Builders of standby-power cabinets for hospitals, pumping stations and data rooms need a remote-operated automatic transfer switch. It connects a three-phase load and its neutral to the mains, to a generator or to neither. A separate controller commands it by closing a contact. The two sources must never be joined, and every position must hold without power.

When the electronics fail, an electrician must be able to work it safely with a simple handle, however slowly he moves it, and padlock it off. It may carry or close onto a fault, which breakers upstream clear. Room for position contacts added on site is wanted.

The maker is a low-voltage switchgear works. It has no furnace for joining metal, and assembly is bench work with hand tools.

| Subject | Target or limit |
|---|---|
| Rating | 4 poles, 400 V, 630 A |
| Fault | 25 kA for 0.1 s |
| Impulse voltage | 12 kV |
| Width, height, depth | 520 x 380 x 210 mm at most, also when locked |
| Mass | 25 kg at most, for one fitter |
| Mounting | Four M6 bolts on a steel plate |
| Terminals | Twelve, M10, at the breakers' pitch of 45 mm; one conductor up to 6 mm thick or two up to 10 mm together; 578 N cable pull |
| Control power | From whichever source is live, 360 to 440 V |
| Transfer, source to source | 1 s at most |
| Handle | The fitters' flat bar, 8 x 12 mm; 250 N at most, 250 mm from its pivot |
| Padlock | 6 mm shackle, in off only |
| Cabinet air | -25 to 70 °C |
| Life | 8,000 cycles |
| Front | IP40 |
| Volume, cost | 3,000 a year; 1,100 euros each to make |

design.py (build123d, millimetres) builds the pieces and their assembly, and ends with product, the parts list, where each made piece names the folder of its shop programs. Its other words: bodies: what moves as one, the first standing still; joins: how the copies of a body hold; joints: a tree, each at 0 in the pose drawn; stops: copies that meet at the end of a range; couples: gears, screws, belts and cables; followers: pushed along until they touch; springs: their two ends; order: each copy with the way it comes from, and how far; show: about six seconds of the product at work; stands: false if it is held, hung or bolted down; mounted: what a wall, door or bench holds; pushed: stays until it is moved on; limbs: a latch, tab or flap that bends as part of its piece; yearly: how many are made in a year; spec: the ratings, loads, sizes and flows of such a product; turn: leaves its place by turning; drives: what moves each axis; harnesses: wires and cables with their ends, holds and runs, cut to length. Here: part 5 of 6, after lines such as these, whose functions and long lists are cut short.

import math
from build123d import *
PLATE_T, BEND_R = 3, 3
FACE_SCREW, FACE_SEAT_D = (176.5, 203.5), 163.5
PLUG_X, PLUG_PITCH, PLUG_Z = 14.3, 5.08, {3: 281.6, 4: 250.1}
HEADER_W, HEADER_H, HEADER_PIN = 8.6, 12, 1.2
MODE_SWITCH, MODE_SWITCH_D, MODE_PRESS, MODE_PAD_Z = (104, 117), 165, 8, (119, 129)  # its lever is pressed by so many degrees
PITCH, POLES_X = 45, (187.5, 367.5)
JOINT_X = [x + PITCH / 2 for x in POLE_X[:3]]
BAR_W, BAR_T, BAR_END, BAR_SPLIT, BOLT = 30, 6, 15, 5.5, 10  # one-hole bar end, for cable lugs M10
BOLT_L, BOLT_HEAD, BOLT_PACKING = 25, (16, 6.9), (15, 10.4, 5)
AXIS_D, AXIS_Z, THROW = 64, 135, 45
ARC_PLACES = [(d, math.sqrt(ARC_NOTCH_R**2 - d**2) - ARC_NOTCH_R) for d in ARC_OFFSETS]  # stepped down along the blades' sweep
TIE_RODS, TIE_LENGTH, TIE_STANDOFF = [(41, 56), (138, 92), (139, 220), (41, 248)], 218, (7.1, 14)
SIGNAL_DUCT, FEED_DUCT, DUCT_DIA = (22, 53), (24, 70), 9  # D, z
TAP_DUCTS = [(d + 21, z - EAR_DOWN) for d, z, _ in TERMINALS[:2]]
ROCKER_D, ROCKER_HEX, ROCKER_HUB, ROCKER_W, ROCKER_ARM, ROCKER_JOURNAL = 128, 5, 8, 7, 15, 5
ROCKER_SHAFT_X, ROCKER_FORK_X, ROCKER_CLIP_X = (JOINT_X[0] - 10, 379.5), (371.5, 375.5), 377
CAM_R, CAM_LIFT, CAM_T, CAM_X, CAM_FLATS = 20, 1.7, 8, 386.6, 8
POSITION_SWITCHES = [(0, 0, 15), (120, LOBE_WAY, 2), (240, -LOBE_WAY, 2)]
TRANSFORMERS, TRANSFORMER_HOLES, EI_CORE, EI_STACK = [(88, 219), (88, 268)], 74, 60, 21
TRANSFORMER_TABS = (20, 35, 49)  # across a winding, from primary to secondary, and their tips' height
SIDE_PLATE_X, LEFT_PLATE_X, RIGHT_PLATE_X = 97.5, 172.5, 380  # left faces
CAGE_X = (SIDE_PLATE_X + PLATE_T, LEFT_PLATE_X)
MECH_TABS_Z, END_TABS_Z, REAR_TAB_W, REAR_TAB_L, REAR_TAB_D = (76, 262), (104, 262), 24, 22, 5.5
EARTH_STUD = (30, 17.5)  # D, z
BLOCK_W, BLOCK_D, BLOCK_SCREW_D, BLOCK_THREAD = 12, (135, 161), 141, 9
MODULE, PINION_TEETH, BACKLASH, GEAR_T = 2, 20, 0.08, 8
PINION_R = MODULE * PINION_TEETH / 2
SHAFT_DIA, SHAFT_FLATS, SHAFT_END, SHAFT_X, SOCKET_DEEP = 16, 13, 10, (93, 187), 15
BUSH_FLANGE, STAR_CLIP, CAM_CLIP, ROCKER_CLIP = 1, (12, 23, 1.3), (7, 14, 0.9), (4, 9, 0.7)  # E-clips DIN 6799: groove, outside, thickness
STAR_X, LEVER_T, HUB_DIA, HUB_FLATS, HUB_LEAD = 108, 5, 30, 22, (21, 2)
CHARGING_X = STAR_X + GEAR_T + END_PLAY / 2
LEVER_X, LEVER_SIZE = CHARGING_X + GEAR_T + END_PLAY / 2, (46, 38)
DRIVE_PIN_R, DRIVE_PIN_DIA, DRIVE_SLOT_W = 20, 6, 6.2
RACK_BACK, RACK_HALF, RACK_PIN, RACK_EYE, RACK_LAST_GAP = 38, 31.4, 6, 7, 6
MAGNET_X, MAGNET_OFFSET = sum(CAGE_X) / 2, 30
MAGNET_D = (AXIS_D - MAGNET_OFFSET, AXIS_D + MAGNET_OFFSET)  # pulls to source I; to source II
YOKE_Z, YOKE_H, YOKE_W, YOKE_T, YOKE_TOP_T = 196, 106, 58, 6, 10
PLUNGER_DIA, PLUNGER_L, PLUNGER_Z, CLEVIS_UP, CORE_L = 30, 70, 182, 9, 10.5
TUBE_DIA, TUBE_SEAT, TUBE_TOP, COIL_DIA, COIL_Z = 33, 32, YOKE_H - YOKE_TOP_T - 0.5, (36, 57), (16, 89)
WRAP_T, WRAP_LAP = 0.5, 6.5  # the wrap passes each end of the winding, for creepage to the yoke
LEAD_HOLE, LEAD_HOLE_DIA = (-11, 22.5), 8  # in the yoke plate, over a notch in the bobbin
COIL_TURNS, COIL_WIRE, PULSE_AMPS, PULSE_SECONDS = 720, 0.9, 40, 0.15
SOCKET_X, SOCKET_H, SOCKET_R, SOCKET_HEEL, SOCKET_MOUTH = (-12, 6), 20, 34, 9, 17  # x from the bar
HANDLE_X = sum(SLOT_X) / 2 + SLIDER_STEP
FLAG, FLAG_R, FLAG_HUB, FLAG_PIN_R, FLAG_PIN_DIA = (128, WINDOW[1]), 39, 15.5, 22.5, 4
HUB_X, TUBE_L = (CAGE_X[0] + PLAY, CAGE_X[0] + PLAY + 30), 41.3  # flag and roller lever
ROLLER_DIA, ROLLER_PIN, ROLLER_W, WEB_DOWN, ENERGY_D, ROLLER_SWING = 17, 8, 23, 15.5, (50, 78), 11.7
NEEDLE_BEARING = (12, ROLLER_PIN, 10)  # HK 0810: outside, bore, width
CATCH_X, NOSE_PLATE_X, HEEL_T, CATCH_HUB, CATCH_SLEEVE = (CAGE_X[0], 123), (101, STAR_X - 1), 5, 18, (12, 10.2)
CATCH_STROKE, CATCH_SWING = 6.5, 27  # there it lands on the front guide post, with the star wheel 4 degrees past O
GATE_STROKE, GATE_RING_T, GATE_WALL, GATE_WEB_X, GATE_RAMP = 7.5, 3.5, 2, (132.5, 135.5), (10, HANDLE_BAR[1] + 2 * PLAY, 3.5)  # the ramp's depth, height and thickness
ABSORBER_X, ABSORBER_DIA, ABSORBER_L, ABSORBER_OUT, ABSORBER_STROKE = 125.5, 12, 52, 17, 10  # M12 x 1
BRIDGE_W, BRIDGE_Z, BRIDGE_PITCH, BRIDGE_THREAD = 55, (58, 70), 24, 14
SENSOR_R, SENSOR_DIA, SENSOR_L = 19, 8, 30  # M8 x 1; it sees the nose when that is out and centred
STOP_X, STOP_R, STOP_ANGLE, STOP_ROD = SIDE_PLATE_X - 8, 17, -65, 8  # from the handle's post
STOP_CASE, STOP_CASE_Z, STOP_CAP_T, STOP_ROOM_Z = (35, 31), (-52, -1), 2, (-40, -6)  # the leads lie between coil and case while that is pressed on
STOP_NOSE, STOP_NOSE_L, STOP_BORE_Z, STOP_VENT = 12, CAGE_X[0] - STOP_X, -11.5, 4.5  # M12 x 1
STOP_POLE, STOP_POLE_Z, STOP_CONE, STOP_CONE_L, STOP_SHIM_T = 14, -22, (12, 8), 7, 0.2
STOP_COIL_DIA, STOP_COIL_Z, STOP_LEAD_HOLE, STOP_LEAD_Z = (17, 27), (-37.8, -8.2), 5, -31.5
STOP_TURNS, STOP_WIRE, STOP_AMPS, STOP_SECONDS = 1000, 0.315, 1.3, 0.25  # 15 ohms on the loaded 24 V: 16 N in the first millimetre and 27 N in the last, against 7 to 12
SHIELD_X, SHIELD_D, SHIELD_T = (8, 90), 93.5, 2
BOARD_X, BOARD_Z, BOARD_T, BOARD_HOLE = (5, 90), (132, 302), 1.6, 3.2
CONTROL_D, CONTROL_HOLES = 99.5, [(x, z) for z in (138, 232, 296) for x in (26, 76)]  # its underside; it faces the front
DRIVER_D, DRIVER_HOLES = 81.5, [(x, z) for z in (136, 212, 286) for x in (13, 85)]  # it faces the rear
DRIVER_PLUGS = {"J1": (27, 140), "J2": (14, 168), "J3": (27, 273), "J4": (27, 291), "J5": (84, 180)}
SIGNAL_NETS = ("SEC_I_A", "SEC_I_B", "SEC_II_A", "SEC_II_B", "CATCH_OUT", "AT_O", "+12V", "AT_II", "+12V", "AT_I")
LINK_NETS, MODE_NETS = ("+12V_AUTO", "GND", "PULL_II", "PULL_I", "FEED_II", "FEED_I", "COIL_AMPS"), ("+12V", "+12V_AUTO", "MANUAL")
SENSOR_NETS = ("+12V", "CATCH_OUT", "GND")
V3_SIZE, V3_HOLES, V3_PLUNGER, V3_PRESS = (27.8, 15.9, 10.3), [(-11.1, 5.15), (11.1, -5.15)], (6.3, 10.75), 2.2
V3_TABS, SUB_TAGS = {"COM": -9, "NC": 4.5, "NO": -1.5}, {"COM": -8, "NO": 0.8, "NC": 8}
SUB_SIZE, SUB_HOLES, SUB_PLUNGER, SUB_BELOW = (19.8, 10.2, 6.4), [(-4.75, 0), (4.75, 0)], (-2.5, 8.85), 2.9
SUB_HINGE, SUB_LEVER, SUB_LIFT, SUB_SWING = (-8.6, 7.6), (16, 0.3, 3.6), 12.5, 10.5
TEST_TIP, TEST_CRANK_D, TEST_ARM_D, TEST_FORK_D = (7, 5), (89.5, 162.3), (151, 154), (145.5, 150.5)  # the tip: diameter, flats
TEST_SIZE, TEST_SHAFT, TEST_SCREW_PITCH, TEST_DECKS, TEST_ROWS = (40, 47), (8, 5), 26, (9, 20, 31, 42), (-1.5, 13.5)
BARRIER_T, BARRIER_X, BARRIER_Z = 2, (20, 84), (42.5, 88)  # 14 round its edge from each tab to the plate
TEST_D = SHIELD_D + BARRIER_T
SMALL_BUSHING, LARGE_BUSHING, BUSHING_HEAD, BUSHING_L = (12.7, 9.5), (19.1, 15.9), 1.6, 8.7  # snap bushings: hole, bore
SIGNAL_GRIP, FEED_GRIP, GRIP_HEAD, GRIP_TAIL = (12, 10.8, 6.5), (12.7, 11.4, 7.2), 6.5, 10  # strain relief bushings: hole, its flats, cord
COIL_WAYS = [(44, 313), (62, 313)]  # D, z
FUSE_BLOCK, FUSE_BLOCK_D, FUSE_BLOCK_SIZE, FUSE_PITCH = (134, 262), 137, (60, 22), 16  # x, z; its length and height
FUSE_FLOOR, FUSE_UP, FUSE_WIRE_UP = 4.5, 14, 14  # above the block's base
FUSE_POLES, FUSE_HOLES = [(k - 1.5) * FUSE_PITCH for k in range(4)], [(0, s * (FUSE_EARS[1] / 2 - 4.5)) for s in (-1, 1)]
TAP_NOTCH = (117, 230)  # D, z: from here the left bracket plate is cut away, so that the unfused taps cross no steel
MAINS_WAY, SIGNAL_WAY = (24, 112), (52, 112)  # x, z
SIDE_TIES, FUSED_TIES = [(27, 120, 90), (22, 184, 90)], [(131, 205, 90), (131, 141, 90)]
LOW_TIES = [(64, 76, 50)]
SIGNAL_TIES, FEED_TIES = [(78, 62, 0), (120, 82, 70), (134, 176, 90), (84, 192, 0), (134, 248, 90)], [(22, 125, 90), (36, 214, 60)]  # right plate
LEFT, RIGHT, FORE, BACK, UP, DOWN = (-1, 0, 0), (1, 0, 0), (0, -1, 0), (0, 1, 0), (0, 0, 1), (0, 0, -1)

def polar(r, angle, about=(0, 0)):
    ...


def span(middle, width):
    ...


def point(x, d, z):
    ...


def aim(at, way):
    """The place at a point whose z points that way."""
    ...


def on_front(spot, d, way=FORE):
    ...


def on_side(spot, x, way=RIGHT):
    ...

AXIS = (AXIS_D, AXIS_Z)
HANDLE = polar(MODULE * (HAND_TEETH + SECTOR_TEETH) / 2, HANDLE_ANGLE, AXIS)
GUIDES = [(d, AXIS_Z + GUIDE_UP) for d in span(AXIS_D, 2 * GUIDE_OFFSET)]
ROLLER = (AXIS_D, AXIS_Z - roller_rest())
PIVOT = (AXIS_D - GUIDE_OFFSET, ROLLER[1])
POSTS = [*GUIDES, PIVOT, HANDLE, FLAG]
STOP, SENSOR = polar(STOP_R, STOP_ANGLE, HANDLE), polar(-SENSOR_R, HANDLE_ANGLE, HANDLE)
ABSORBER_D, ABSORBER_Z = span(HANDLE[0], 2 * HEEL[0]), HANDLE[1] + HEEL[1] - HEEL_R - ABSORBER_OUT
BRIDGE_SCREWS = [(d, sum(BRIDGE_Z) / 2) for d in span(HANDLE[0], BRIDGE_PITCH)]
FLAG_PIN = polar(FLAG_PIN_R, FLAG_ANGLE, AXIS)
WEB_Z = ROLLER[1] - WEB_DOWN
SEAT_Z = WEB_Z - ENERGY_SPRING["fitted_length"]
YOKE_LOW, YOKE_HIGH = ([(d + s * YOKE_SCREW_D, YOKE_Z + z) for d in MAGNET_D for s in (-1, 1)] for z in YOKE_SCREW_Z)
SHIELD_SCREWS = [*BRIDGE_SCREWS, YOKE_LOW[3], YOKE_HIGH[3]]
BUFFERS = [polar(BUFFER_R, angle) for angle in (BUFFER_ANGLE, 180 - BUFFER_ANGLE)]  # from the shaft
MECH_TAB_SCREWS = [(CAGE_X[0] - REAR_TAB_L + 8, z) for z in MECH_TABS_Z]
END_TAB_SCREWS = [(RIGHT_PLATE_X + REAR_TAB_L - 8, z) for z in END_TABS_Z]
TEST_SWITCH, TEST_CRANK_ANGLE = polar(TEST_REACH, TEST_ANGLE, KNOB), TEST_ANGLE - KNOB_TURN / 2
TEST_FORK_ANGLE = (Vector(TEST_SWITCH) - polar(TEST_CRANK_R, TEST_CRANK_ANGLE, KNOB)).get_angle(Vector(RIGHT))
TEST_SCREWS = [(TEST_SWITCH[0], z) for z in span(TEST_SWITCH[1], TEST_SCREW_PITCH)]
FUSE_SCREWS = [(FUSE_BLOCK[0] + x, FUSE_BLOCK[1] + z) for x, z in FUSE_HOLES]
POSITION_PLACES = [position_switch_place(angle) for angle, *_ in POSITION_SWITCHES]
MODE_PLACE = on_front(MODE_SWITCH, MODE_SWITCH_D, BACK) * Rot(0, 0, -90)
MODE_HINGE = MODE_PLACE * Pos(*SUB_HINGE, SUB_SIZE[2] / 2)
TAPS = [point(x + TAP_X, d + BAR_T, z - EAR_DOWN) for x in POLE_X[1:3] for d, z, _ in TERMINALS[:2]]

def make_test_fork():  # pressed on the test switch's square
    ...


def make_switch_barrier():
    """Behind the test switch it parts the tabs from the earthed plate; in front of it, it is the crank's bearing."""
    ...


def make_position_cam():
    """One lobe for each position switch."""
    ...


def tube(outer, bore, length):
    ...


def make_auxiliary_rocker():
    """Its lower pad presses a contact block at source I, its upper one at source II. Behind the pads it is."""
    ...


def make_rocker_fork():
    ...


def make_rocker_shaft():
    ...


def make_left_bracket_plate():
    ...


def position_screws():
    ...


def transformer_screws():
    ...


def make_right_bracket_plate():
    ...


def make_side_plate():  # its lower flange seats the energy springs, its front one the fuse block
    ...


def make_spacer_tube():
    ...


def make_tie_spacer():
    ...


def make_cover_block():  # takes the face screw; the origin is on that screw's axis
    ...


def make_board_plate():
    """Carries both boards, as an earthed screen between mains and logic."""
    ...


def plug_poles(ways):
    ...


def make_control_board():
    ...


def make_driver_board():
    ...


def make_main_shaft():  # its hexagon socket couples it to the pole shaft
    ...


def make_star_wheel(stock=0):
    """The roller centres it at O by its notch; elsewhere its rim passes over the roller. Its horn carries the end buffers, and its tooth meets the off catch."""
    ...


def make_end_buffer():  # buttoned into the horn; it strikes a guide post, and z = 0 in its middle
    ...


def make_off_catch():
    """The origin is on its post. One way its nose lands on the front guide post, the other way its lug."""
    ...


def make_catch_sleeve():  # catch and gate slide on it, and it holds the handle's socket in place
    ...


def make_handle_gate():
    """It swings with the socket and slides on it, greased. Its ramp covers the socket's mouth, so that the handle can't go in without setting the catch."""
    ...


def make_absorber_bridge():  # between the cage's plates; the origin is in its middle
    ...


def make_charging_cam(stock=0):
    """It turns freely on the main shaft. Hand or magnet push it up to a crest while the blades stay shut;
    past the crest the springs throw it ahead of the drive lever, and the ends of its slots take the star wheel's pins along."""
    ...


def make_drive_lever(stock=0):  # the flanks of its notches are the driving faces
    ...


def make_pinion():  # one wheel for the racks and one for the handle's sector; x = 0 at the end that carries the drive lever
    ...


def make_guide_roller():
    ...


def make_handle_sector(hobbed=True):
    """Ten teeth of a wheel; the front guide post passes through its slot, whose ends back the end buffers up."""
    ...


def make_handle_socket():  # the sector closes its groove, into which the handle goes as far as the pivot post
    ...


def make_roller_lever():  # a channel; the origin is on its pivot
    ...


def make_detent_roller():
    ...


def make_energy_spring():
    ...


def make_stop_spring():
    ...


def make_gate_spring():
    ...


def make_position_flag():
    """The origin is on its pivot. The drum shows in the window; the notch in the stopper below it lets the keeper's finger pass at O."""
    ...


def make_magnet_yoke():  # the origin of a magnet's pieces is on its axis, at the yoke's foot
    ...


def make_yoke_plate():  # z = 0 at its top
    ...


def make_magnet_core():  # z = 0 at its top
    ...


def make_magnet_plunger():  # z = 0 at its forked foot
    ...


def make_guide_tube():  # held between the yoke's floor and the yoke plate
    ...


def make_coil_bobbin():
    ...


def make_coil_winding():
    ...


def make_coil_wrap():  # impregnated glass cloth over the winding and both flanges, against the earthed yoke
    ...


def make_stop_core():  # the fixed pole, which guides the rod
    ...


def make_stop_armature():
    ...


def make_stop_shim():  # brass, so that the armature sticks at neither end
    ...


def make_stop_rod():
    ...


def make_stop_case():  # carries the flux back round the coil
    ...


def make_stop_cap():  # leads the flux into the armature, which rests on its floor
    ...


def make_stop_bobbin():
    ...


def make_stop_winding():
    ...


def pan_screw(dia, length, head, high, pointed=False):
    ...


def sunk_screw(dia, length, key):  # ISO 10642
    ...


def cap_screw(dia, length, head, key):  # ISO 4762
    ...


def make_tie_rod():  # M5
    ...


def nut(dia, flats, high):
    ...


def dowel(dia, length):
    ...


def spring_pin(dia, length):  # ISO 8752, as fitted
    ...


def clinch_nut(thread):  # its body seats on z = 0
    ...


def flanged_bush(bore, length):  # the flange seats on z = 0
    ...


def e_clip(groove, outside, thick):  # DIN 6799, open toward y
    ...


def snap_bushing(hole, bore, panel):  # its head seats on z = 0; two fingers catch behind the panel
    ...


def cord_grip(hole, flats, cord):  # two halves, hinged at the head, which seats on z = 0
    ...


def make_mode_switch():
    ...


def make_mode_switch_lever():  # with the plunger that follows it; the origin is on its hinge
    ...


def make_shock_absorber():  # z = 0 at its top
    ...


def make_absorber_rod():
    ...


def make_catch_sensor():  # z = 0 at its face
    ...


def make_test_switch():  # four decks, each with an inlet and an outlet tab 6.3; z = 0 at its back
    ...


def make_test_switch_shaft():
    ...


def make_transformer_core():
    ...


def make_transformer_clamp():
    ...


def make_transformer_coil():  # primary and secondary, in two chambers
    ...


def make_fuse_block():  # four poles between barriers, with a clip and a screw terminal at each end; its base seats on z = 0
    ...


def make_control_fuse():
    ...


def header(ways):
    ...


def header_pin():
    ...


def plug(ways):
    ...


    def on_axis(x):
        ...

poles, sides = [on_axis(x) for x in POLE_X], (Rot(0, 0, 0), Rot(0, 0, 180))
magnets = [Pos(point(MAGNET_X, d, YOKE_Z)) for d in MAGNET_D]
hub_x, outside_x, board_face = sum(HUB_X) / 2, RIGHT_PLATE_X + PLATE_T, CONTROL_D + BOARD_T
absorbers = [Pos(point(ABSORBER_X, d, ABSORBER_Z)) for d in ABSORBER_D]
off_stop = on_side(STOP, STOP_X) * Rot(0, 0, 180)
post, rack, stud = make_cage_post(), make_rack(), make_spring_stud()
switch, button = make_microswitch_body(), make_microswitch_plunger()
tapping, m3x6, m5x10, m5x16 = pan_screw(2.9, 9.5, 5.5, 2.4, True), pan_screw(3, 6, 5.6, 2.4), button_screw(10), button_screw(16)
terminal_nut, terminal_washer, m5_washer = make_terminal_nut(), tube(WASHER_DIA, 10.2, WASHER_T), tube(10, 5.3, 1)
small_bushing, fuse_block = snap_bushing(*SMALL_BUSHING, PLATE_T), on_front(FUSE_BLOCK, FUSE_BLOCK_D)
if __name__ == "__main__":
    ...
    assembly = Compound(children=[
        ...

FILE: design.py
        Pos(point(0, ROCKER_D, AXIS_Z)) * make_rocker_fork(),  # Rocker fork-1
        Pos(point(0, ROCKER_D, AXIS_Z)) * make_rocker_shaft(),  # Rocker shaft-1
        on_side((ROCKER_D, AXIS_Z), ROCKER_CLIP_X) * e_clip(*ROCKER_CLIP),  # Rocker clip-1
        *[Pos(point(x, ROCKER_D, AXIS_Z)) * make_auxiliary_rocker() for x in JOINT_X],  # Auxiliary rocker
        # frame
        make_left_bracket_plate(),  # Left bracket plate-1
        make_right_bracket_plate(),  # Right bracket plate-1
        make_side_plate(),  # Side plate-1
        make_board_plate(),  # Board plate-1
        *[on_front(spot, REAR_TAB_D + PLATE_T) * clinch_nut(5) for spot in MECH_TAB_SCREWS + END_TAB_SCREWS],  # Clinch nut
        *[on_front(spot, SHIELD_D - SHIELD_T, BACK) * clinch_nut(3) for spot in TEST_SCREWS],  # Test switch nut
        Pos(FACE_SCREW[0], 0, FACE_SCREW[1]) * make_cover_block(),  # Cover block-1
        *[on_side(spot, MAGNET_X) * post for spot in POSTS],  # Cage post
        *[on_side(spot, x, way) * m5_washer for x, way in ((LEFT_PLATE_X + PLATE_T, RIGHT), (SIDE_PLATE_X, LEFT)) for spot in POSTS],  # Post washer
        *[on_side(spot, HUB_X[1] + 0.15) * make_spacer_tube() for spot in (PIVOT, FLAG)],  # Spacer tube
        *[on_side(spot, LEFT_PLATE_X) * tube(TIE_STANDOFF[0], 5, TIE_STANDOFF[1]) for spot in TIE_RODS],  # Tie standoff
        *[on_side(spot, x, way) * m5_washer for x, way in ((POLES_X[0], LEFT), (outside_x, RIGHT)) for spot in TIE_RODS],  # Tie washer
        *[on_side(spot, POLES_X[1]) * make_tie_spacer() for spot in TIE_RODS],  # Tie spacer
        *[on_side(spot, LEFT_PLATE_X + 2 + TIE_LENGTH) * make_tie_rod() for spot in TIE_RODS],  # Tie rod
        *[on_side(spot, outside_x + 1) * nut(5, 8, 4.7) for spot in TIE_RODS],  # Tie nut
        *[on_side(spot, LEFT_PLATE_X + PLATE_T + (spot in POSTS)) * m5x10 for spot in [*POSTS, *YOKE_LOW]],  # Cage screw
        *[on_side(spot, SIDE_PLATE_X - (spot in POSTS) - SHIELD_T * (spot in SHIELD_SCREWS), LEFT) * m5x10 for spot in [*POSTS, *YOKE_LOW]],  # Cage screw
        on_side((BLOCK_SCREW_D, FACE_SCREW[1]), LEFT_PLATE_X, LEFT) * m5x10,  # Block screw-1
        *[on_side(spot, LEFT_PLATE_X + PLATE_T) * m5x16 for spot in YOKE_HIGH],  # Yoke screw
        *[on_side(spot, SIDE_PLATE_X - SHIELD_T * (spot in SHIELD_SCREWS), LEFT) * m5x16 for spot in YOKE_HIGH],  # Yoke screw
        on_side(EARTH_STUD, LEFT_PLATE_X) * dowel(6, 16),  # Earth stud-1
        *[on_side(EARTH_STUD, LEFT_PLATE_X + PLATE_T + 1.6 * k) * tube(12, 6.4, 1.6) for k in range(2)],  # Earth washer
        on_side(EARTH_STUD, LEFT_PLATE_X + PLATE_T + 3.2) * nut(6, 10, 5.2),  # Earth nut-1
        on_side(AXIS, CAGE_X[0]) * flanged_bush(SHAFT_END, 7),  # Left bush-1
        on_side(AXIS, LEFT_PLATE_X, LEFT) * flanged_bush(SHAFT_DIA, 12),  # Middle bush-1
        on_side(AXIS, RIGHT_PLATE_X, LEFT) * flanged_bush(SHAFT_END, 7),  # Right bush-1
        # drive
        on_axis(0) * make_main_shaft(),  # Main shaft-1
        on_axis(STAR_X) * make_star_wheel(),  # Star wheel-1
        *[on_axis(STAR_X) * on_side(spot, GEAR_T / 2) * make_end_buffer() for spot in BUFFERS],  # End buffer
        on_side(AXIS, STAR_X, LEFT) * e_clip(*STAR_CLIP),  # Star clip-1
        *[on_side(polar(DRIVE_PIN_R, a, AXIS), STAR_X) * dowel(DRIVE_PIN_DIA, 16) for a in (0, 180)],  # Drive pin
        on_side(FLAG_PIN, STAR_X - 5) * dowel(FLAG_PIN_DIA, 12),  # Flag pin-1
        on_axis(CHARGING_X) * make_charging_cam(),  # Charging cam-1
        *[on_side(polar(DRIVE_PIN_R, a, AXIS), CHARGING_X + 1) * dowel(DRIVE_PIN_DIA, 12) for a in (90, 270)],  # Cam pin
        on_axis(LEVER_X) * make_drive_lever(),  # Drive lever-1
        on_axis(LEVER_X) * make_pinion(),  # Pinion-1
        *[on_axis(MAGNET_X) * side * rack for side in sides[::-1]],  # Rack
        *[on_side(spot, MAGNET_X) * make_guide_roller() for spot in GUIDES],  # Guide roller
        *[Pos(point(MAGNET_X, d, PLUNGER_Z)) * make_magnet_plunger() for d in MAGNET_D],  # Magnet plunger
        *[on_side((d, PLUNGER_Z + CLEVIS_UP), MAGNET_X - 14) * spring_pin(RACK_PIN, 28) for d in MAGNET_D],  # Rack pin
        *[place * make_magnet_yoke() for place in magnets],  # Magnet yoke
        *[place * make_guide_tube() for place in magnets],  # Guide tube
        *[place * make_coil_bobbin() for place in magnets],  # Coil bobbin
        *[place * Pos(0, 0, COIL_Z[0]) * make_coil_winding() for place in magnets],  # Coil winding
        *[place * Pos(0, 0, COIL_Z[0] - WRAP_LAP) * make_coil_wrap() for place in magnets],  # Coil wrap
        *[place * Pos(0, 0, YOKE_H) * make_yoke_plate() for place in magnets],  # Yoke plate
        *[place * Pos(0, 0, YOKE_H - YOKE_TOP_T) * make_magnet_core() for place in magnets],  # Magnet core
        *[place * Pos(0, 0, YOKE_H) * sunk_screw(8, 20, 5) for place in magnets],  # Core screw
        Pos(point(HANDLE_X, *HANDLE)) * make_handle_socket(),  # Handle socket-1
        Pos(point(HANDLE_X + SOCKET_X[1], *HANDLE)) * make_handle_sector(),  # Handle sector-1
        on_side(HANDLE, CAGE_X[1], LEFT) * tube(20, 10.5, 2),  # Sector washer-1
        on_side(HANDLE, CAGE_X[0]) * make_catch_sleeve(),  # Catch sleeve-1
        Pos(point(0, *HANDLE)) * make_off_catch(),  # Off catch-1
        Pos(point(0, *HANDLE)) * make_handle_gate(),  # Handle gate-1
        on_side(HANDLE, CATCH_X[1] + GATE_RING_T) * make_gate_spring(),  # Gate spring-1
        Pos(point(MAGNET_X, HANDLE[0], sum(BRIDGE_Z) / 2)) * make_absorber_bridge(),  # Absorber bridge-1
        *[on_side(spot, x, way) * m5x16 for x, way in ((LEFT_PLATE_X + PLATE_T, RIGHT), (SIDE_PLATE_X - SHIELD_T, LEFT)) for spot in BRIDGE_SCREWS],  # Bridge screw
        *[place * make_shock_absorber() for place in absorbers],  # Shock absorber
        *[place * make_absorber_rod() for place in absorbers],  # Absorber rod
        *[aim(point(ABSORBER_X, d, BRIDGE_Z[0]), DOWN) * nut(ABSORBER_DIA, 18, 6) for d in ABSORBER_D],  # Absorber nut
        on_side(SENSOR, CAGE_X[0]) * make_catch_sensor(),  # Catch sensor-1
        on_side(SENSOR, SIDE_PLATE_X, LEFT) * nut(SENSOR_DIA, 13, 4),  # Sensor nut-1
        Pos(point(hub_x, *PIVOT)) * make_roller_lever(),  # Roller lever-1
        on_side(ROLLER, hub_x - ROLLER_W / 2) * make_detent_roller(),  # Detent roller-1
        *[on_side(ROLLER, x, way) * tube(*NEEDLE_BEARING) for x, way in zip(span(hub_x, 1), (LEFT, RIGHT))],  # Roller bearing
        on_side(ROLLER, HUB_X[0]) * dowel(ROLLER_PIN, 30),  # Roller pin-1
        *[aim(point(hub_x, d, z), way) * stud for z, way in ((WEB_Z, DOWN), (SEAT_Z, UP)) for d in ENERGY_D],  # Spring stud
        *[Pos(point(hub_x, d, SEAT_Z)) * make_energy_spring() for d in ENERGY_D],  # Energy spring
        Pos(point(0, *FLAG)) * make_position_flag(),  # Position flag-1
        off_stop * make_stop_core(),  # Stop core-1
        off_stop * make_stop_bobbin(),  # Stop bobbin-1
        off_stop * Pos(0, 0, STOP_COIL_Z[0]) * make_stop_winding(),  # Stop winding-1
        off_stop * make_stop_case(),  # Stop case-1
        off_stop * make_stop_cap(),  # Stop cap-1
        off_stop * make_stop_rod(),  # Stop rod-1
        off_stop * make_stop_armature(),  # Stop armature-1
        *[off_stop * Pos(0, 0, z) * make_stop_shim() for z in (STOP_CASE_Z[0], STOP_POLE_Z - CATCH_STROKE - STOP_SHIM_T)],  # Stop shim
        off_stop * Pos(0, 0, STOP_CASE_Z[0]) * make_stop_spring(),  # Stop spring-1
        on_side(STOP, SIDE_PLATE_X, LEFT) * nut(STOP_NOSE, 18, 6),  # Stop nut-1
        # electrics
        on_front((0, 0), CONTROL_D) * make_control_board(),  # Control board-1
        on_front((0, 0), DRIVER_D, BACK) * make_driver_board(),  # Driver board-1
        *[on_front(spot, SHIELD_D - SHIELD_T) * tube(4.2, 3, 8) for spot in CONTROL_HOLES],  # Front standoff
        *[on_front(spot, SHIELD_D, BACK) * tube(4.2, 3, 12) for spot in DRIVER_HOLES],  # Rear standoff
        *[on_front(spot, board_face) * m3x6 for spot in CONTROL_HOLES],  # Board screw
        *[on_front(spot, DRIVER_D - BOARD_T, BACK) * m3x6 for spot in DRIVER_HOLES],  # Board screw
        on_side(SIGNAL_DUCT, LEFT_PLATE_X, LEFT) * cord_grip(*SIGNAL_GRIP),  # Signal cord grip-1
        on_side(FEED_DUCT, LEFT_PLATE_X, LEFT) * cord_grip(*FEED_GRIP),  # Feed cord grip-1
        *[on_side(spot, outside_x) * small_bushing for spot in (SIGNAL_DUCT, FEED_DUCT)],  # Small bushing
        *[on_side(spot, SIDE_PLATE_X, LEFT) * small_bushing for spot in (SIGNAL_DUCT, FEED_DUCT)],  # Small bushing
        *[on_side(spot, CAGE_X[0]) * small_bushing for spot in COIL_WAYS],  # Small bushing
        *[on_front(spot, SHIELD_D) * snap_bushing(*LARGE_BUSHING, SHIELD_T) for spot in (MAINS_WAY, SIGNAL_WAY)],  # Board plate bushing
        Pos(point(PLUG_X, board_face, PLUG_Z[3])) * header(3),  # Alarm header-1
        Pos(point(PLUG_X, board_face, PLUG_Z[4])) * header(4),  # Command header-1
        *[Pos(point(PLUG_X, board_face, PLUG_Z[3] + z)) * header_pin() for z in plug_poles(3)],  # Alarm header contact
        *[Pos(point(PLUG_X, board_face, PLUG_Z[4] + z)) * header_pin() for z in plug_poles(4)],  # Command header contact
        Pos(point(PLUG_X, board_face + HEADER_H, PLUG_Z[3])) * plug(3),  # Alarm plug-1
        Pos(point(PLUG_X, board_face + HEADER_H, PLUG_Z[4])) * plug(4),  # Command plug-1
        *[Pos(0, -d) * make_switch_barrier() for d in (SHIELD_D, TEST_D + TEST_SIZE[1])],  # Switch barrier
        on_front(TEST_SWITCH, TEST_D) * make_test_switch(),  # Test switch-1
        on_front(TEST_SWITCH, TEST_D) * Rot(0, 0, TEST_FORK_ANGLE) * make_test_switch_shaft(),  # Test switch shaft-1
        on_front(TEST_SWITCH, TEST_FORK_D[0]) * Rot(0, 0, TEST_FORK_ANGLE) * make_test_fork(),  # Test fork-1
        *[on_front(spot, TEST_D + TEST_SIZE[1] + BARRIER_T) * cap_screw(3, 55, 5.5, 2.5) for spot in TEST_SCREWS],  # Test switch screw
        fuse_block * make_fuse_block(),  # Fuse block-1
        *[fuse_block * aim((0, y, FUSE_UP), RIGHT) * make_control_fuse() for y in FUSE_POLES],  # Control fuse
        *[on_front(spot, FUSE_BLOCK_D + FUSE_FLOOR) * pan_screw(3, 8, 5.6, 2.4) for spot in FUSE_SCREWS],  # Fuse block screw

        MODE_PLACE * make_mode_switch(),  # Mode switch-1
        MODE_HINGE * Rot(0, 0, -MODE_PRESS) * make_mode_switch_lever(),  # Mode switch lever-1
        *[MODE_PLACE * Pos(u, v, SUB_SIZE[2]) * pan_screw(2.2, 13, 4.2, 1.8, True) for u, v in SUB_HOLES],  # Mode switch screw
        on_axis(CAM_X) * make_position_cam(),  # Position cam-1
        on_side(AXIS, CAM_X + CAM_T) * e_clip(*CAM_CLIP),  # Cam clip-1
        *[place * switch for place in POSITION_PLACES],  # Position switch
        *[place * Pos(0, -CAM_LIFT * (k == 0)) * button for k, place in enumerate(POSITION_PLACES)],  # Position switch plunger
        *[place * pan_screw(3, 14, 5.6, 2.4) for place in position_screws()],  # Position switch screw
        *[on_side(spot, outside_x) * make_transformer_coil() for spot in TRANSFORMERS],  # Control transformer
        *[on_side(spot, outside_x) * make_transformer_core() for spot in TRANSFORMERS],  # Transformer core
        *[on_side(spot, outside_x) * make_transformer_clamp() for spot in TRANSFORMERS],  # Transformer clamp
        *[on_side(spot, outside_x + 1) * pan_screw(3, 5, 5.6, 2.4) for spot in transformer_screws()],  # Transformer screw
    ])


# ---------------------------------------------------------------- product

GREY, STEEL, SILVER = "#3a4147 plastic", "zinc steel", "silver-plated"
HARD, MILD, TURNING, HOUSING = "case-hardening steel 16MnCr5", "mild steel S235", "free-cutting steel 11SMnPb30", "PC-ABS V0"
ALLOY, STRUCTURAL = "alloy steel 42CrMo4", "structural steel S355"
V3_NAME = "snap-action microswitch V3, plunger, gold contacts 0.1 A 30 V DC, tabs 4.8"
SUB_NAME = "snap-action microswitch 19.8 x 10.2 x 6.4, hinge lever 16, 5 A 250 V, solder tags"
TEST_NAME = "rotary cam switch, 4 poles, off-on at 30 degrees with detent, 25 A 690 V, 300 A for 1 s, tabs 6.3"
ABSORBER_NAME, HEADER_NAME = "hydraulic shock absorber M12 x 1, stroke 10, 16 J, spring return, steel button", "flanged header 5.08, {} ways, upright"
DETENT_NAME, TRANSFORMER_NAME = "ball plunger M5 x 12, slot, steel, 6 to 12 N", "control transformer EI 60, 400 V to 18 V, 20 VA, with thermal fuse"


def made(material, finish, *names):
    return {name: {"folder": name.lower().replace(" ", "_"), "material": material, "finish": finish} for name in names}


def unit(name, material, finish, grams, **more):
    return {"bought": name, "material": material, "finish": finish, "grams": grams, **more}


def male_thread(dia, pitch, start, end):
    return {"male": True, "d": dia, "pitch": pitch, "from": [0, 0, start], "to": [0, 0, end]}


def bush_unit(bore, length, grams):
    return unit(f"flanged composite bush {bore} x {bore + 2} x {length}, flange {bore + 8}", "mild steel strip with sintered bronze and PTFE lining", "tin-plated steel", grams)


def bushing_unit(hole, bore, panel, grams):
    return unit(f"nylon snap bushing for a {hole} mm hole, bore {bore}, {panel} mm panel", "PA6", "black plastic", grams)


def grip_unit(hole, flats, cord, grams):
    return unit(f"strain relief bushing, hole {hole} x {flats}, round cord {cord}, {PLATE_T} mm panel", "PA6", "black plastic", grams)


def copies(name, first, last=None):
    """The copies first to last, or the first so many."""
    return [f"{name}-{k}" for k in (range(first, last + 1) if last else range(1, first + 1))]


def share(name, k, count):
    """The copies that belong to the k-th pole or chute."""
    return copies(name, (k - 1) * count + 1, k * count)


def joined(kind, names, to):
    """Each of names joined to one copy, or pair by pair to a list."""
    return [[a, b, kind] for a, b in zip(names, to if isinstance(to, list) else [to] * len(names))]


def joint(name, kind, at, axis, limits=None, on="frame", moves=None, **more):
    return {"name": name, "type": kind, "on": on, "moves": moves or name, "at": at, "axis": axis, **({"range": limits} if limits else {}), **more}


def put(names, way=None, travel=40, **more):
    return {"put": [names] if isinstance(names, str) else names, **({"from": way, "travel": travel} if way else {}), **more}


def group(name, *steps):
    return {"group": name, "steps": list(steps)}


def pole_steps(k):
    (left, right), springs, nuts = (2 * k - 1, 2 * k), share("Contact spring", k, 8), share("Terminal nut", k, 3)
    sources = [group(f"source bar {n}", put(f"Fixed contact-{n}"), put(f"Contact tip-{2 * n - 1}", RIGHT), put(f"Contact tip-{2 * n}", LEFT), put(f"{bar}-{k}", UP),
                     put(nut, BACK), *[put(f"Supply {name}-{n - 2}", FORE) for name in ("washer", "screw") if k in (2, 3)])
               for n, bar, nut in zip((left, right), ("Front bar", "Rear bar"), nuts)]
    blades = [group(f"blade {n}", put(f"Contact blade-{n}"), put(share("Finger tip", n, 2) + share("Pivot pad", n, 2), way)) for n, way in ((left, RIGHT), (right, LEFT))]
    chutes = [group(f"chute {n}", put(f"Chute cheek-{2 * n - 1}"), put(share("Arc plate", n, len(ARC_PLACES)), way), put(f"Chute cheek-{2 * n}", way)) for n, way in ((left, RIGHT), (right, LEFT))]
    return [*sources, *blades, *chutes, group(f"load bar {k}", put(f"Load lug-{k}"), put(f"Front bar-{k + 4}", DOWN), put(nuts[2], BACK)),
            group(f"rotor {k}", put(f"Contact carrier-{k}"), put(springs[:4], RIGHT, 50), put(f"Blade clamp-{left}", RIGHT), put(f"@blade {left}", RIGHT), put(f"Blade spacer-{k}", RIGHT),
                  put(f"@load bar {k}", RIGHT, 50), put(f"@blade {right}", RIGHT), put(f"Blade clamp-{right}", RIGHT), put(springs[4:], RIGHT), put(f"Carrier cover-{k}", RIGHT),
                  put(share("Carrier screw", k, 2), RIGHT)),
            group(f"pole {k}", put(f"Left pole case-{k}"), put(f"@rotor {k}", RIGHT, 60), *[put([f"@source bar {n}", f"@chute {n}"], RIGHT, 60) for n in (left, right)],
                  put(share("Vent screen", k, 4), RIGHT, 50), put(f"Right pole case-{k}", RIGHT))]


def magnet_steps(k):
    return [group(f"coil {k}", put(f"Coil bobbin-{k}"), put(f"Coil winding-{k}", in_place="wound"), put(f"Coil wrap-{k}", in_place="wound")),
            group(f"core {k}", put(f"Yoke plate-{k}"), put(f"Magnet core-{k}", DOWN), put(f"Core screw-{k}", UP)),
            group(f"plunger {k}", put(f"Magnet plunger-{k}"), put(f"Rack-{k}", DOWN), put(f"Rack pin-{k}", LEFT)),
            group(f"magnet {k}", put(f"Magnet yoke-{k}"), put(f"Guide tube-{k}", UP, 120), put(f"@coil {k}", UP, 120), put(f"@core {k}", UP), put(f"@plunger {k}", DOWN, 80))]


def switch_joint(name, plunger, at, way, limits, cam, kind="slide"):
    """A microswitch's sprung plunger or lever: its body, its joint and what it follows."""
    return (name, [plunger]), joint(name, kind, at, way, limits), {"joint": name, "between": [plunger, cam], "toward": -1}


SWITCHES = [
    *[switch_joint(f"switch {name}", f"Position switch plunger-{k + 1}", point(RIGHT_PLATE_X + PLATE_T + V3_SIZE[2] / 2, *polar(CAM_R, angle, AXIS)),
                   point(0, *polar(1, angle)), [end - CAM_LIFT * (k == 0) for end in (0, V3_PRESS)], "Position cam-1")
      for k, (name, (angle, *_)) in enumerate(zip(("O", "II", "I"), POSITION_SWITCHES))],
    switch_joint("mode switch", "Mode switch lever-1", tuple(MODE_HINGE.position), FORE, [-MODE_PRESS, SUB_SWING - MODE_PRESS], "Slider keeper-1", "hinge")]
HEADER_CONTACTS = copies("Alarm header contact", 3) + copies("Command header contact", 4)
CORD_GRIPS = ["Signal cord grip-1", "Feed cord grip-1"]
RACK_RATIO = PINION_R * math.pi / 180
AUX_LATCHES = {"left cover latch": 4, "right cover latch": 4}


# ---------------------------------------------------------------- wiring

def end(copy, by, at, out, **more):
    return {"on": copy, "by": by, "at": at, "out": out, **more}


def socket(board, ref, **more):
    return {"board": f"{board} board-1", "ref": ref, **more}


def fork(at, along):
    return {"at": at, "along": along}


def grip(copy, duct):
    return {"by": copy, "at": point(LEFT_PLATE_X + PLATE_T / 2, *duct), "along": RIGHT, "after": copy}


def ties(name, plate, x, bridges):
    return {f"{name}{k + 1}": {"tie": plate, "at": point(x, d, z), "along": point(0, *polar(1, angle))} for k, (d, z, angle) in enumerate(bridges)}


def tab(place, name):
    """A point near the root of a microswitch's tab."""
    spot = (V3_TABS[name], -V3_SIZE[1] / 2 - 2) if name == "COM" else (V3_SIZE[0] / 2 + 2, V3_TABS[name])
    return tuple((place * Pos(*spot, V3_SIZE[2] / 2)).position)


def test_tab(k, row):
    """Deck k's inlet (0) or outlet (1)."""
    return end("Test switch-1", "spade 6.3", point(TEST_SWITCH[0] - TEST_SIZE[0] / 2 - 2, TEST_D + TEST_DECKS[k - 1], TEST_SWITCH[1] + TEST_ROWS[row]), LEFT, row=UP)


def pins(copy, by, out, **spots):
    return end(copy, by, tuple(sum(axis) / len(spots) for axis in zip(*spots.values())), out, pins=spots)


def winding(k, side):
    """The upper (1) or lower (-1) pair of a transformer's tabs."""
    (d, z), (pitch, apart, high) = TRANSFORMERS[k - 1], TRANSFORMER_TABS
    return end(f"Control transformer-{k}", "spade 4.8", point(RIGHT_PLATE_X + PLATE_T + high - 6, d, z + side * apart / 2), RIGHT, row=FORE, pitch=pitch)


def coil_harness(k, name, side, length):
    """A winding's own leads: up through the yoke plate, through the side plate and to its plug."""
    out, (d, z) = Vector(point(LEAD_HOLE[0], side * LEAD_HOLE[1], 0)), COIL_WAYS[k - 1]
    axis, seal_z = Vector(point(MAGNET_X, MAGNET_D[k - 1], YOKE_Z)), YOKE_H - YOKE_TOP_T / 2
    leads = end(f"Coil winding-{k}", "lead", tuple(axis + out + (0, 0, COIL_Z[1])), UP, row=RIGHT)
    return {"name": f"Coil {name} leads", "after": "Board screw-12",
            "ends": {"plug": socket("Driver", f"J{k + 2}", fitted_in_place=True, keyed="coding pin"), "coil": leads},
            "holds": {"seal": {"by": "glue", "on": f"Yoke plate-{k}", "at": tuple(axis + out + (0, 0, seal_z)), "along": DOWN}},  # silicone in the lead hole
            "runs": [["plug", length, point(42, 32, DRIVER_PLUGS[f"J{k + 2}"][1] + 6), point(76, d - 4, z - 2), point(SIDE_PLATE_X, d, z), "seal", seal_z - COIL_Z[1], "coil"]],
            "wires": [["BUS_P", "plug.1", "coil.1", f"{COIL_LEAD} red", COIL_AMPS], [f"COIL_{name}", "plug.2", "coil.2", f"{COIL_LEAD} black", COIL_AMPS]]}


def fuse_terminal(k, way):
    """Line k's terminal on the fuse block; source I has the lower two poles."""
    at = point(FUSE_BLOCK[0] + way[0] * FUSE_BLOCK_SIZE[0] / 2, FUSE_BLOCK_D + FUSE_WIRE_UP, FUSE_BLOCK[1] + FUSE_POLES[(0, 2, 1, 3)[k - 1]])
    return end("Fuse block-1", "ferrule", at, way)


def tap_harness(name, lines, duct, fan_at, fan_way, lengths):
    """A source's two unfused taps. They are short-circuit-proof: short, in a glass-silicone sleeve, and apart from the other source's."""
    return {"name": f"Source {name} taps", "after": "@pole 3",
            "ends": {**{f"bar{k}": end(f"{('Rear', 'Front')[k % 2]} bar-{(k + 3) // 2}", "ring M3", tap, LEFT, row=FORE, after=f"Supply screw-{k}") for k, tap in enumerate(TAPS, 1) if k in lines},
                     **{f"fuse{k}": fuse_terminal(k, RIGHT) for k in lines}},
            "holds": {"duct": fork(point(JOINT_X[0], *duct), LEFT), "fan": fork(fan_at, fan_way)},
            "runs": [[f"bar{lines[0]}", 26, "duct"], {"via": [f"bar{lines[1]}", 75, point(JOINT_X[1], *duct), "duct"], "cover": "sleeve"},
                     {"via": ["duct", lengths[0], point(POLES_X[0] + 3, *duct), "fan"], "cover": "sleeve"}, *[["fan", length, f"fuse{k}"] for k, length in zip(lines, lengths[1:])]],
            "wires": [[f"BAR_{line}", f"bar{k}.1", f"fuse{k}.1", f"{PULSE_WIRE} {colour}", COIL_AMPS] for k, (line, colour) in enumerate(LINES.items(), 1) if k in lines]}


LINES = {"I_A": "brown", "II_A": "red", "I_B": "black", "II_B": "grey"}  # A is pole 2, B pole 3
PULSE_WIRE, FEED_WIRE, FEED_AMPS = "1.5 mm2 silicone 600 V", "0.75 mm2 600 V", 0.06
COIL_LEAD, COIL_AMPS = "1 mm2 silicone 600 V", round(PULSE_AMPS * math.sqrt(PULSE_SECONDS / 30), 1)  # r.m.s., at a pulse every 30 s
GAP_X = (LEFT_PLATE_X + PLATE_T + POLES_X[0]) / 2
SIGNAL_ENDS = ("sec1.1", "sec1.2", "sec2.1", "sec2.2", *[f"{name}.{pin}" for name in ("atO", "atII", "atI") for pin in ("COM", "NO")])
SIGNAL_COLOURS = ("orange", "orange", "yellow", "yellow", "red", "white", "red", "violet", "red", "green")
LINK_COLOURS, MODE_COLOURS = ("red", "black", "white", "violet", "yellow", "green", "grey"), ("red", "orange", "white")

HARNESSES = [
    tap_harness("I", (1, 3), TAP_DUCTS[0], point(POLES_X[0] - 2, *TAP_DUCTS[0]), LEFT, (49, 36, 37)),
    tap_harness("II", (2, 4), TAP_DUCTS[1], point(GAP_X, TAP_NOTCH[0], FUSE_BLOCK[1] + FUSE_PITCH), FORE, (135, 43, 43)),
    {"name": "Fused leads", "after": "Control fuse-4",
     "ends": {**{f"fuse{k}": fuse_terminal(k, LEFT) for k in range(1, 5)},
              **{f"test{k}": test_tab(k, 0) for k in range(1, 5)}},
     "holds": {**ties("side", "Side plate-1", SIDE_PLATE_X - 4.5, FUSED_TIES), "fan": fork(point(11, 148, 90), DOWN)},
     "runs": [*[[f"fuse{k}", length, "side1"] for k, length in enumerate((48, 80, 64, 100), 1)],
              {"via": ["side1", 69, point(SIDE_PLATE_X - 6, 138, FLAG[1]), "side2"], "cover": "sleeve"},
              {"via": ["side2", 120, point(70, 144, 123), point(28, 148, 120), "fan"], "cover": "sleeve"},
              *[["fan", length, f"test{k}"] for k, length in enumerate((65, 54, 46, 42), 1)]],
     "wires": [[f"FUSED_{line}", f"fuse{k}.1", f"test{k}.1", f"{PULSE_WIRE} {colour}", COIL_AMPS] for k, (line, colour) in enumerate(LINES.items(), 1)]},
    {"name": "Mains inlet", "after": "Board screw-12",
     "ends": {"plug": socket("Driver", "J1"), **{f"test{k}": test_tab(k, 1) for k in range(1, 5)}},
     "holds": {"fan": fork(point(MAINS_WAY[0], SHIELD_D - 6, MAINS_WAY[1]), FORE)},
     "runs": [["plug", 85, point(30, 36, 127), "fan"],
              *[["fan", length, point(MAINS_WAY[0], SHIELD_D + 6, MAINS_WAY[1] - 2), f"test{k}"] for k, length in enumerate((54, 57, 65, 75), 1)]],
     "wires": [[line, f"plug.{pin}", f"test{k}.1", f"{PULSE_WIRE} {LINES[line]}", COIL_AMPS] for k, (line, pin) in enumerate(zip(LINES, (3, 1, 6, 4)), 1)]},
    coil_harness(1, "I", 1, 145), coil_harness(2, "II", -1, 140),
    {"name": "Transformer feed", "after": "Position switch screw-6",
     "ends": {"plug": socket("Driver", "J2", fitted_in_place=True), "I": winding(1, 1), "II": winding(2, -1)},
     "holds": {**ties("side", "Side plate-1", SIDE_PLATE_X - 4, SIDE_TIES), "grip": grip("Feed cord grip-1", FEED_DUCT), **ties("right", "Right bracket plate-1", RIGHT_PLATE_X + 7, FEED_TIES)},
     "runs": [{"via": via, "cover": "sleeve"} for via in (
         ["plug", 130, point(30, 28, 176), point(60, 20, 204), point(84, 22, 208), "side2"], ["side2", 70, "side1"],
         ["side1", 150, point(76, 25, 86), point(SIDE_PLATE_X - 2, *FEED_DUCT), "grip"],
         ["grip", 290, point(RIGHT_PLATE_X + 5, *FEED_DUCT), point(404, 22, 88), "right1"], ["right1", 100, point(388, 17, 176), "right2"])]
     + [["right2", 120, point(424, 48, 232), point(454, 70, 236), "I"], ["right2", 125, point(424, 50, 246), point(454, 70, 250), "II"]],
     "wires": [[f"{source}_{line}", f"plug.{k}", f"{source}.{'AB'.index(line) + 1}", f"{FEED_WIRE} {LINES[f'{source}_{line}']}", FEED_AMPS]
               for k, (source, line) in enumerate((("II", "A"), ("II", "B"), ("I", "B"), ("I", "A")), 1)]},
    {"name": "Signals", "after": "Position switch screw-6",
     "ends": {"plug": socket("Control", "J1", fitted_in_place=True), "sec1": winding(1, -1), "sec2": winding(2, 1),
              **{name: pins(f"Position switch-{k}", "flag 4.8", RIGHT, COM=tab(place, "COM"), NO=tab(place, "NO"))
                 for k, (name, place) in enumerate(zip(("atO", "atII", "atI"), POSITION_PLACES), 1)}},
     "holds": {**ties("side", "Side plate-1", SIDE_PLATE_X - 4, LOW_TIES),
               "grip": grip("Signal cord grip-1", SIGNAL_DUCT), **ties("right", "Right bracket plate-1", RIGHT_PLATE_X + 6.5, SIGNAL_TIES)},
     "runs": [["plug", 125, point(50, 122, 127), point(SIGNAL_WAY[0], SHIELD_D, SIGNAL_WAY[1]), point(72, 80, 98), "side1"],
              {"via": ["side1", 150, point(84, 46, 54), point(78, 28, 51), point(SIDE_PLATE_X - 2, *SIGNAL_DUCT), "grip"], "cover": "sleeve"},
              {"via": ["grip", 295, point(RIGHT_PLATE_X + 5, *SIGNAL_DUCT), point(404, 42, 60), "right1"], "cover": "sleeve"},
              ["right1", 55, "right2"], ["right2", 100, "right3"], ["right3", 65, point(388, 120, 194), "right4"],
              ["right1", 120, point(400, 98, 76), point(420, 74, 96), "atI"], ["right2", 95, point(416, 116, 122), "atO"], ["right4", 85, point(414, 54, 180), "atII"],
              ["right3", 125, point(424, 130, 198), point(454, 108, 201), "sec1"], ["right3", 80, point(398, 138, 220), "right5"],
              ["right5", 135, point(420, 134, 282), point(454, 108, 285), "sec2"]],
     "wires": [[net, f"plug.{k}", to, f"AWG22 {colour}", 1.8 if k <= 4 else 0.004] for k, (net, to, colour) in enumerate(zip(SIGNAL_NETS, SIGNAL_ENDS, SIGNAL_COLOURS), 1)]},
    {"name": "Off stop leads", "after": "Board screw-12",
     "ends": {"plug": socket("Control", "J2", fitted_in_place=True), "coil": end("Stop winding-1", "lead", point(STOP_X + STOP_LEAD_Z, STOP[0], STOP[1] + STOP_COIL_DIA[1] / 2), UP, row=RIGHT)},
     "holds": {"seal": {"by": "glue", "on": "Stop case-1", "at": point(STOP_X + STOP_LEAD_Z, STOP[0], STOP[1] + STOP_CASE[0] / 2), "along": DOWN}},  # silicone in the lead hole
     "runs": [["plug", 38, "seal", (STOP_CASE[0] - STOP_COIL_DIA[1]) / 2, "coil"]],
     "wires": [["+24V", "plug.1", "coil.1", "AWG24 red", STOP_AMPS], ["STOP_N", "plug.2", "coil.2", "AWG24 black", STOP_AMPS]]},
    {"name": "Catch sensor leads", "after": "Board screw-12",
     "ends": {"plug": socket("Control", "J7"), "sensor": end("Catch sensor-1", "lead", point(CAGE_X[0] - SENSOR_L, *SENSOR), LEFT, row=UP)},
     "runs": [["plug", 92, point(84, 126, 156), point(74, 128, 132), point(61, 113, 125), "sensor"]],
     "wires": [[net, f"plug.{k}", f"sensor.{k}", f"AWG26 {colour}", 0.02] for k, (net, colour) in enumerate(zip(SENSOR_NETS, ("brown", "black", "blue")), 1)]},
    {"name": "Board link", "after": "Board screw-12",
     "ends": {"control": socket("Control", "J4"), "driver": socket("Driver", "J5")},
     "runs": [{"via": ["control", 130, point(84, 122, 200), point(93.5, 108, 214), point(93.5, 74, 214), point(84, 60, 200), "driver"], "cover": "braid"}],
     "wires": [[net, f"control.{k}", f"driver.{k}", f"AWG24 {colour}", 0.3] for k, (net, colour) in enumerate(zip(LINK_NETS, LINK_COLOURS), 1)]},
    {"name": "Mode switch leads", "after": "End cover screw-3",
     "ends": {"plug": socket("Control", "J3"),
              "switch": pins("Mode switch-1", "solder", LEFT, **{name: tuple((MODE_PLACE * Pos(u, -SUB_BELOW - 4, SUB_SIZE[2] / 2)).position) for name, u in SUB_TAGS.items()})},
     "runs": [["plug", 125, point(78, 126, 148), point(52, 142, 140), point(62, 154, 118), "switch"]],
     "wires": [[net, f"plug.{k}", f"switch.{tag}", f"AWG24 {colour}", 0.3] for k, (net, tag, colour) in enumerate(zip(MODE_NETS, SUB_TAGS, MODE_COLOURS), 1)]},
]

product = {
    "name": "Four-pole 630 A remote-operated transfer switch",
    "yearly": 3000,
    "pieces": {
        **made(HOUSING, GREY, "Mechanism base", "Mechanism cover", "End base", "End cover", "Pole cover", "Terminal strip", "Blank module", "Mode slider", "Slider keeper"),
        **made("PC V0", "clear", "Bay door", "Auxiliary cover", "Latch film"),
        **made("PC V0", "white plastic", "Switch barrier"),
        **made("PC", "#cfd1d3 plastic", "Light guide"),
        **made("PC", GREY, "Blank panel", "Rating plate"),
        **made("PA6-GF30 V0", "#0a9a38 plastic", "Padlock hasp", "Position flag"),
        **made("PA6 V0", "#f5c400 plastic", "Test knob"),
        **made("PA6 V0", "#b4b5b3 plastic", "Bolt cap"),
        **made("PA6 V0", "white plastic", "Position cam", "Rocker crank"),
        **made("PBT-GF30 V0", GREY, "Auxiliary rocker", "Rocker fork", "Handle gate", "Test crank", "Test fork"),
        **made("PBT-GF30 V0", "black plastic", "Coil bobbin", "Stop bobbin"),
        **made("BMC", GREY, "Left pole case", "Right pole case"),
        **made("BMC", "#8a3b2c plastic", "Contact carrier", "Carrier cover"),
        **made("copper ETP", SILVER, "Front bar", "Rear bar", "Fixed contact", "Load lug", "Contact blade", "Pivot pad"),
        **made("silver contact AgSnO2", "silver", "Contact tip", "Finger tip"),
        **made("vulcanised fibre", "#9c4a38 plastic", "Chute cheek"),
        **made("steel DC01", STEEL, "Arc plate", "Blade clamp", "Vent screen", "Board plate", "Roller lever", "Magnet yoke"),
        **made(MILD, STEEL, "Left bracket plate", "Right bracket plate", "Yoke plate", "Magnet core", "Magnet plunger", "Cover block"),
        **made(MILD, STEEL, "Spacer tube", "Tie spacer", "Screw sleeve", "Stop case"),
        **made(STRUCTURAL, STEEL, "Side plate", "Bolt packing"),
        **made(ALLOY, STEEL, "Lock pin"),
        **made(TURNING, STEEL, "Rocker shaft", "Stop core", "Stop cap", "Stop armature"),
        **made("cold-heading steel C10C", STEEL, "Spring stud", "Blade spacer"),
        **made("bolt steel 23MnB4", STEEL, "Terminal nut"),
        **made("steel C45", "blackened steel", "Main shaft", "Cage post", "Rack", "Stop rod"),
        **made(ALLOY, "blackened steel", "Star wheel", "Charging cam", "Drive lever", "Handle sector", "Pole shaft", "Off catch"),
        **made("aluminium 6061-T6", "aluminium", "Absorber bridge"),
        **made(HARD, "blackened steel", "Pinion", "Guide roller", "Detent roller"),
        **made(STRUCTURAL, "blackened steel", "Handle socket"),
        **made("rubber PU", "#c9822b plastic", "End buffer"),  # 92 Shore A
        **made("spring steel", "steel", "Energy spring", "Contact spring", "Hasp spring", "Stop spring", "Gate spring"),
        **made("brass C260", "brass", "Guide tube", "Stop shim", "Catch sleeve"),
        **made("copper winding", "copper", "Coil winding", "Stop winding"),
        **made("insulation winding", "#e0cf9a plastic", "Coil wrap"),
        **made("FR4", "green plastic", "Control board", "Driver board"),
        # The tie rods are set to a depth gauge in their standoffs with high-strength thread locker, which cures before the poles are stacked
        # Cage, yoke, bridge, block, core and switch screws, all nuts in the cage and the lock pins are set with thread locker; the ball plunger has a locking patch
        **{name: {"bought": size} for size, names in {
            "TAPPING 2.9x9.5": ("Housing screw", "End cover screw", "Pole cover screw", "Keeper screw", "Module screw", "Carrier screw"), "TAPPING 2.2x13": ("Mode switch screw",),
            "ISO7045 M3x6": ("Supply screw", "Board screw"), "ISO7045 M3x5": ("Transformer screw",), "ISO7045 M3x8": ("Fuse block screw",),
            "ISO7045 M3x14": ("Position switch screw",), "ISO4762 M3x55": ("Test switch screw",),
            "ISO7380 M5x10": ("Cage screw", "Block screw", "Base screw"), "ISO7380 M5x16": ("Yoke screw", "Bridge screw"), "ISO10642 M8x20": ("Core screw",),
            "CLINCH M5": ("Clinch nut",), "CLINCH M3": ("Test switch nut",), "ISO4032 M5": ("Tie nut",), f"ROD M5x{TIE_LENGTH}": ("Tie rod",),
            "ISO7089 M10": ("Sector washer",), "ISO7089 M5": ("Tie washer", "Post washer"), "STANDOFF M5x14": ("Tie standoff",),
            "STANDOFF M3x8": ("Front standoff",), "STANDOFF M3x12": ("Rear standoff",), "DIN6799 12": ("Star clip",), "DIN6799 7": ("Cam clip",),
            "STUD M6x16": ("Earth stud",), "ISO7089 M6": ("Earth washer",), "ISO4032 M6": ("Earth nut",), "ISO2338 4x12": ("Flag pin",),
            "DIN6799 4": ("Rocker clip",), "ISO4035 M12x1": ("Stop nut", "Absorber nut"), "ISO4035 M8x1": ("Sensor nut",)}.items() for name in names},
        "Face screw": {"bought": "ISO7380 M5x10", "finish": "blackened steel"},
        "Terminal bolt": unit(f"six-lobe cheese head screw M{BOLT} x {BOLT_L}, class 8.8, ISO 14580", "steel", STEEL, 23, threads=[male_thread(BOLT, 1.5, -BOLT_L, -3)]),
        "Terminal washer": unit("conical spring washer NF E 25-511 Z, 10.2 x 20 x 1.6, pressed flat", "steel", STEEL, 2.9),
        "Left bush": bush_unit(SHAFT_END, 7, 2.7), "Middle bush": bush_unit(SHAFT_DIA, 12, 6.3), "Right bush": bush_unit(SHAFT_END, 7, 2.7),
        "Drive pin": unit("hardened dowel pin 6 m6 x 16, steel, ISO 8734", "hardened steel, 60 HRC", "ground steel", 3.55),
        "Cam pin": unit("hardened dowel pin 6 m6 x 12, steel, ISO 8734", "hardened steel, 60 HRC", "ground steel", 2.65),
        "Roller pin": unit("hardened and ground pin 8 h6 x 30, steel", "hardened steel, 60 HRC", "ground steel", 11.8),
        "Roller bearing": unit("drawn cup needle bearing HK 0810, 8 x 12 x 10, greased", "hardened steel", "steel", 3),
